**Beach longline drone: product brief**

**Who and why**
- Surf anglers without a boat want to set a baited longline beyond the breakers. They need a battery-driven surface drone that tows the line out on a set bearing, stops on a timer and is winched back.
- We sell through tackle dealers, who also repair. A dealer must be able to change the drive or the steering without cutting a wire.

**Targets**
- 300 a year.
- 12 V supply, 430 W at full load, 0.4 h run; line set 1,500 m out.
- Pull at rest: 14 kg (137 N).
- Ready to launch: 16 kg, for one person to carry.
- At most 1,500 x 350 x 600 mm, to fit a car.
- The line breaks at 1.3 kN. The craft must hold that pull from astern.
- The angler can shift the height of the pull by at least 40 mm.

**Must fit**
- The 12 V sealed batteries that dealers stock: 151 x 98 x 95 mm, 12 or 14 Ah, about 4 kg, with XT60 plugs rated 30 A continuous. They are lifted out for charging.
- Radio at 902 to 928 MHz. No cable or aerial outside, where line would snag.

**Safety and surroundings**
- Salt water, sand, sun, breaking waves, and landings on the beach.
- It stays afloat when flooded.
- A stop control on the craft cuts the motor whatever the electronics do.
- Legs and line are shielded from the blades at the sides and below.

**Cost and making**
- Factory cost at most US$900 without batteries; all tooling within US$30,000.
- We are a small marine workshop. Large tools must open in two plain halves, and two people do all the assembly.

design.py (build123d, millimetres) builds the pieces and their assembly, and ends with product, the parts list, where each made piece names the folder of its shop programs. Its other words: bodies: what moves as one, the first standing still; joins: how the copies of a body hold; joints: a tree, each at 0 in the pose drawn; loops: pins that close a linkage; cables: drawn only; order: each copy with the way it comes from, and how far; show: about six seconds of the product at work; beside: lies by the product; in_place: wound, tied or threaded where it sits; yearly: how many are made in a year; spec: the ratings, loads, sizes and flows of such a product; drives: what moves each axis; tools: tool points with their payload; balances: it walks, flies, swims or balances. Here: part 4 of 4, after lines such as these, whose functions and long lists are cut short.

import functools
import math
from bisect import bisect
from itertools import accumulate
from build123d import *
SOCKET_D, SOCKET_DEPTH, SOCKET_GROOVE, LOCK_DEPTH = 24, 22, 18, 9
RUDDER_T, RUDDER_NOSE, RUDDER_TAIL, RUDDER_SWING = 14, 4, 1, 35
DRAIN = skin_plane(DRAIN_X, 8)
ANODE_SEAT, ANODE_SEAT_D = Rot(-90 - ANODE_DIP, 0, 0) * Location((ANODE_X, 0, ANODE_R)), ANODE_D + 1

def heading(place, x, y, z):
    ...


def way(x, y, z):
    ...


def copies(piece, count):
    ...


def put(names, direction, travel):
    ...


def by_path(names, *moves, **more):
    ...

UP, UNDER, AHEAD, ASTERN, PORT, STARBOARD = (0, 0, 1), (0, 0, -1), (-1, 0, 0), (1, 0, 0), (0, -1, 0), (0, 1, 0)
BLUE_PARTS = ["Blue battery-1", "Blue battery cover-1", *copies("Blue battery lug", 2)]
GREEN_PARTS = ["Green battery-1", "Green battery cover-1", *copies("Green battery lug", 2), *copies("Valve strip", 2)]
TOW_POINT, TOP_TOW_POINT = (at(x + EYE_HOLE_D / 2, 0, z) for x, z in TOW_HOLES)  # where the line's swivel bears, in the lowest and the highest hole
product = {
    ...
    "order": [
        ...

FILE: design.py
        {"group": "mount", "steps": [{"put": ["Mount plate-1"]}, put("Strut-1", UNDER, 20), put("Guard-1", ASTERN, 60), put("Skeg stay-1", AHEAD, 100),
                                     put("Mount gasket-1", UP, 20), put("Strut ring-1", UNDER, 10)]},
        put("@mount", UNDER, 30),
        *(by_path(copies(name, 6), (0, 0, -60), (160, 0, 0)) for name in ("Mount seal", "Mount screw")),
        {"group": "blade", "steps": [{"put": ["Rudder blade-1"]}, put("Rudder stock-1", UP, 45), put("Blade pin-1", PORT, 20)]},
        {"group": "steering unit", "steps": [
            {"put": ["Rudder flange-1"]}, put("Rudder tube-1", UNDER, 30), put("Servo bracket-1", UP, 30),
            put("Stock ring-1", UP, 15), put("Stock ring-2", UNDER, 15), put("Rudder bush-1", UP, 15), put("Rudder bush-2", UNDER, 15),
            put("@blade", UNDER, 45), by_path("Tiller-1", (0, 0, 5), (-60, 0, 0)), put("Tiller washer-1", UP, 30), put("Tiller screw-1", UP, 30),
            put(["Servo-1", "Servo horn-1"], UP, 40), put(copies("Servo screw", 4), UP, 40), put("Link-1", STARBOARD, 30), put(copies("Link screw", 2), UP, 60),
            put("Rudder gasket-1", UP, 90)]},
        put("@steering unit", UNDER, 90),
        put(copies("Flange seal", 5), UNDER, 320), put(copies("Flange screw", 5), UNDER, 320),
        {"group": "brushes", "steps": [{"put": ["Brush card-1"]}, by_path("Brush spring-1", (0, 0, -26), (-30, 0, 0)), by_path("Brush spring-2", (0, 0, 26), (-30, 0, 0)),
                                       by_path("Brush-1", (0, 0, -17), (-30, 0, 0)), by_path("Brush-2", (0, 0, 17), (-30, 0, 0))]},
        {"group": "armature", "steps": [{"put": ["Shaft-1"]}, put("Armature core-1", AHEAD, 130), put("Commutator-1", ASTERN, 115), {"put": ["Winding-1"], "in_place": "wound"}]},
        {"group": "field", "steps": [{"put": ["Barrel-1"]}, put("Barrel dowel-1", ASTERN, 20), put(copies("Magnet", 2), AHEAD, 90)]},
        {"group": "nose", "steps": [{"put": ["Nose-1"]}, put(["Bearing outer-2", "Bearing inner-2"], ASTERN, 50), put("Case ring-1", ASTERN, 10)]},
        {"group": "pod", "steps": [
            {"put": ["Rear housing-1"]}, put(["Bearing outer-1", "Bearing inner-1"], AHEAD, 70),
            put("@brushes", AHEAD, 60), put(copies("Card screw", 2), AHEAD, 65), put("Case ring-2", AHEAD, 10), put("@armature", AHEAD, 135),
            put("@field", AHEAD, 140), put("@nose", AHEAD, 50),
            put(copies("Bolt seal", 2), ASTERN, 15), put(copies("Through bolt", 2), ASTERN, 180),
            # The armature went in against a tube anvil in the seals' empty bore. The seals follow, greased, over a sleeve that covers the thread and the pin's hole
            *(put(name, ASTERN, 70) for name in copies("Lip seal", 2)), put("Drive pin-1", PORT, 45), put("Strut bung-1", UP, 30),
            *(put(name, heading(ANODE_SEAT, 0, 0, 1), 25) for name in ("Anode-1", "Anode screw-1"))]},
        # The pod is plugged in under the strut's foot, and the plugs go up into the strut as the slack is drawn back
        *(put(f"Motor {half}-{k}", UNDER, 140) for k in (2, 1) for half in ("socket", "plug")),
        by_path("@pod", (0, 0, -SOCKET_DEPTH - 2), (-110, 0, 0), (0, 0, -60)),
        put("Lock screw-1", STARBOARD, 20), put("Skeg screw-1", PORT, 30), put("Skeg washer-1", STARBOARD, 15), put("Skeg nut-1", STARBOARD, 15),
        put("Propeller-1", ASTERN, 70), put("Propeller washer-1", ASTERN, 35), put("Propeller nut-1", ASTERN, 35),
        *(put(name, tuple(DRAIN.z_dir), 30) for name in ("Drain seal-1", "Drain plug-1")),
        {"group": "lid plate", "steps": [{"put": ["Lid-1"]}, {"put": ["Guide pin-1"], "from": [0, 0, 1], "travel": 20}, {"put": ["Lid seal-1"], "from": [0, 0, 1], "travel": 70},
                                         {"put": ["Stop button-1"], "from": [0, 0, -1], "travel": 40}, {"put": ["Button nut-1"], "from": [0, 0, 1], "travel": 40}]},
        {"group": "lid", "steps": [{"put": ["Knob-1"]}, *({"put": [name], "from": [0, 0, 1], "travel": 90}
                                                          for name in ("Knob seal-1", "@lid plate", "Stud nut-1", "Stud nut-2", "Crossbar-1", "Stud nut-3"))]},
        {"put": ["@lid"], "from": [0, 1, 0], "travel": 150},
        *({"put": parts, "from": [0, -1, 0], "travel": 150} for parts in (BLUE_PARTS, GREEN_PARTS)),
        *({"put": copies(name, count), "from": [0, 0, 1], "travel": 20}
          for name, count in (("Pole screw", 4), ("Battery plug", 2), ("Plug boot", 1), ("Lead sleeve", 2), ("Stop plug", 1), ("Lanyard hook", 1), ("Key fob", 1))),
    ],
    "show": [
        {"move": {"propeller": 360}, "seconds": 1},
        {"move": {"propeller": 1440, "steering": RUDDER_SWING}, "seconds": 1.3, "steady": True},
        {"move": {"propeller": 3240, "steering": -RUDDER_SWING}, "seconds": 2, "steady": True},
        {"move": {"propeller": 4320, "steering": 0}, "seconds": 1.2, "steady": True},
        {"move": {"propeller": 4680}, "seconds": 0.8},
    ],
    "spec": {
        "grams": 16000,
        "volts": 12, "watts": 430, "run_hours": 0.4,
        "loads": [*({"on": "Tow eye-1", "newtons": 1300, "way": way(*ASTERN), "at": hole} for hole in (TOW_POINT, TOP_TOW_POINT)), {"joint": "propeller", "newton_metres": 4.2}],
    },
}
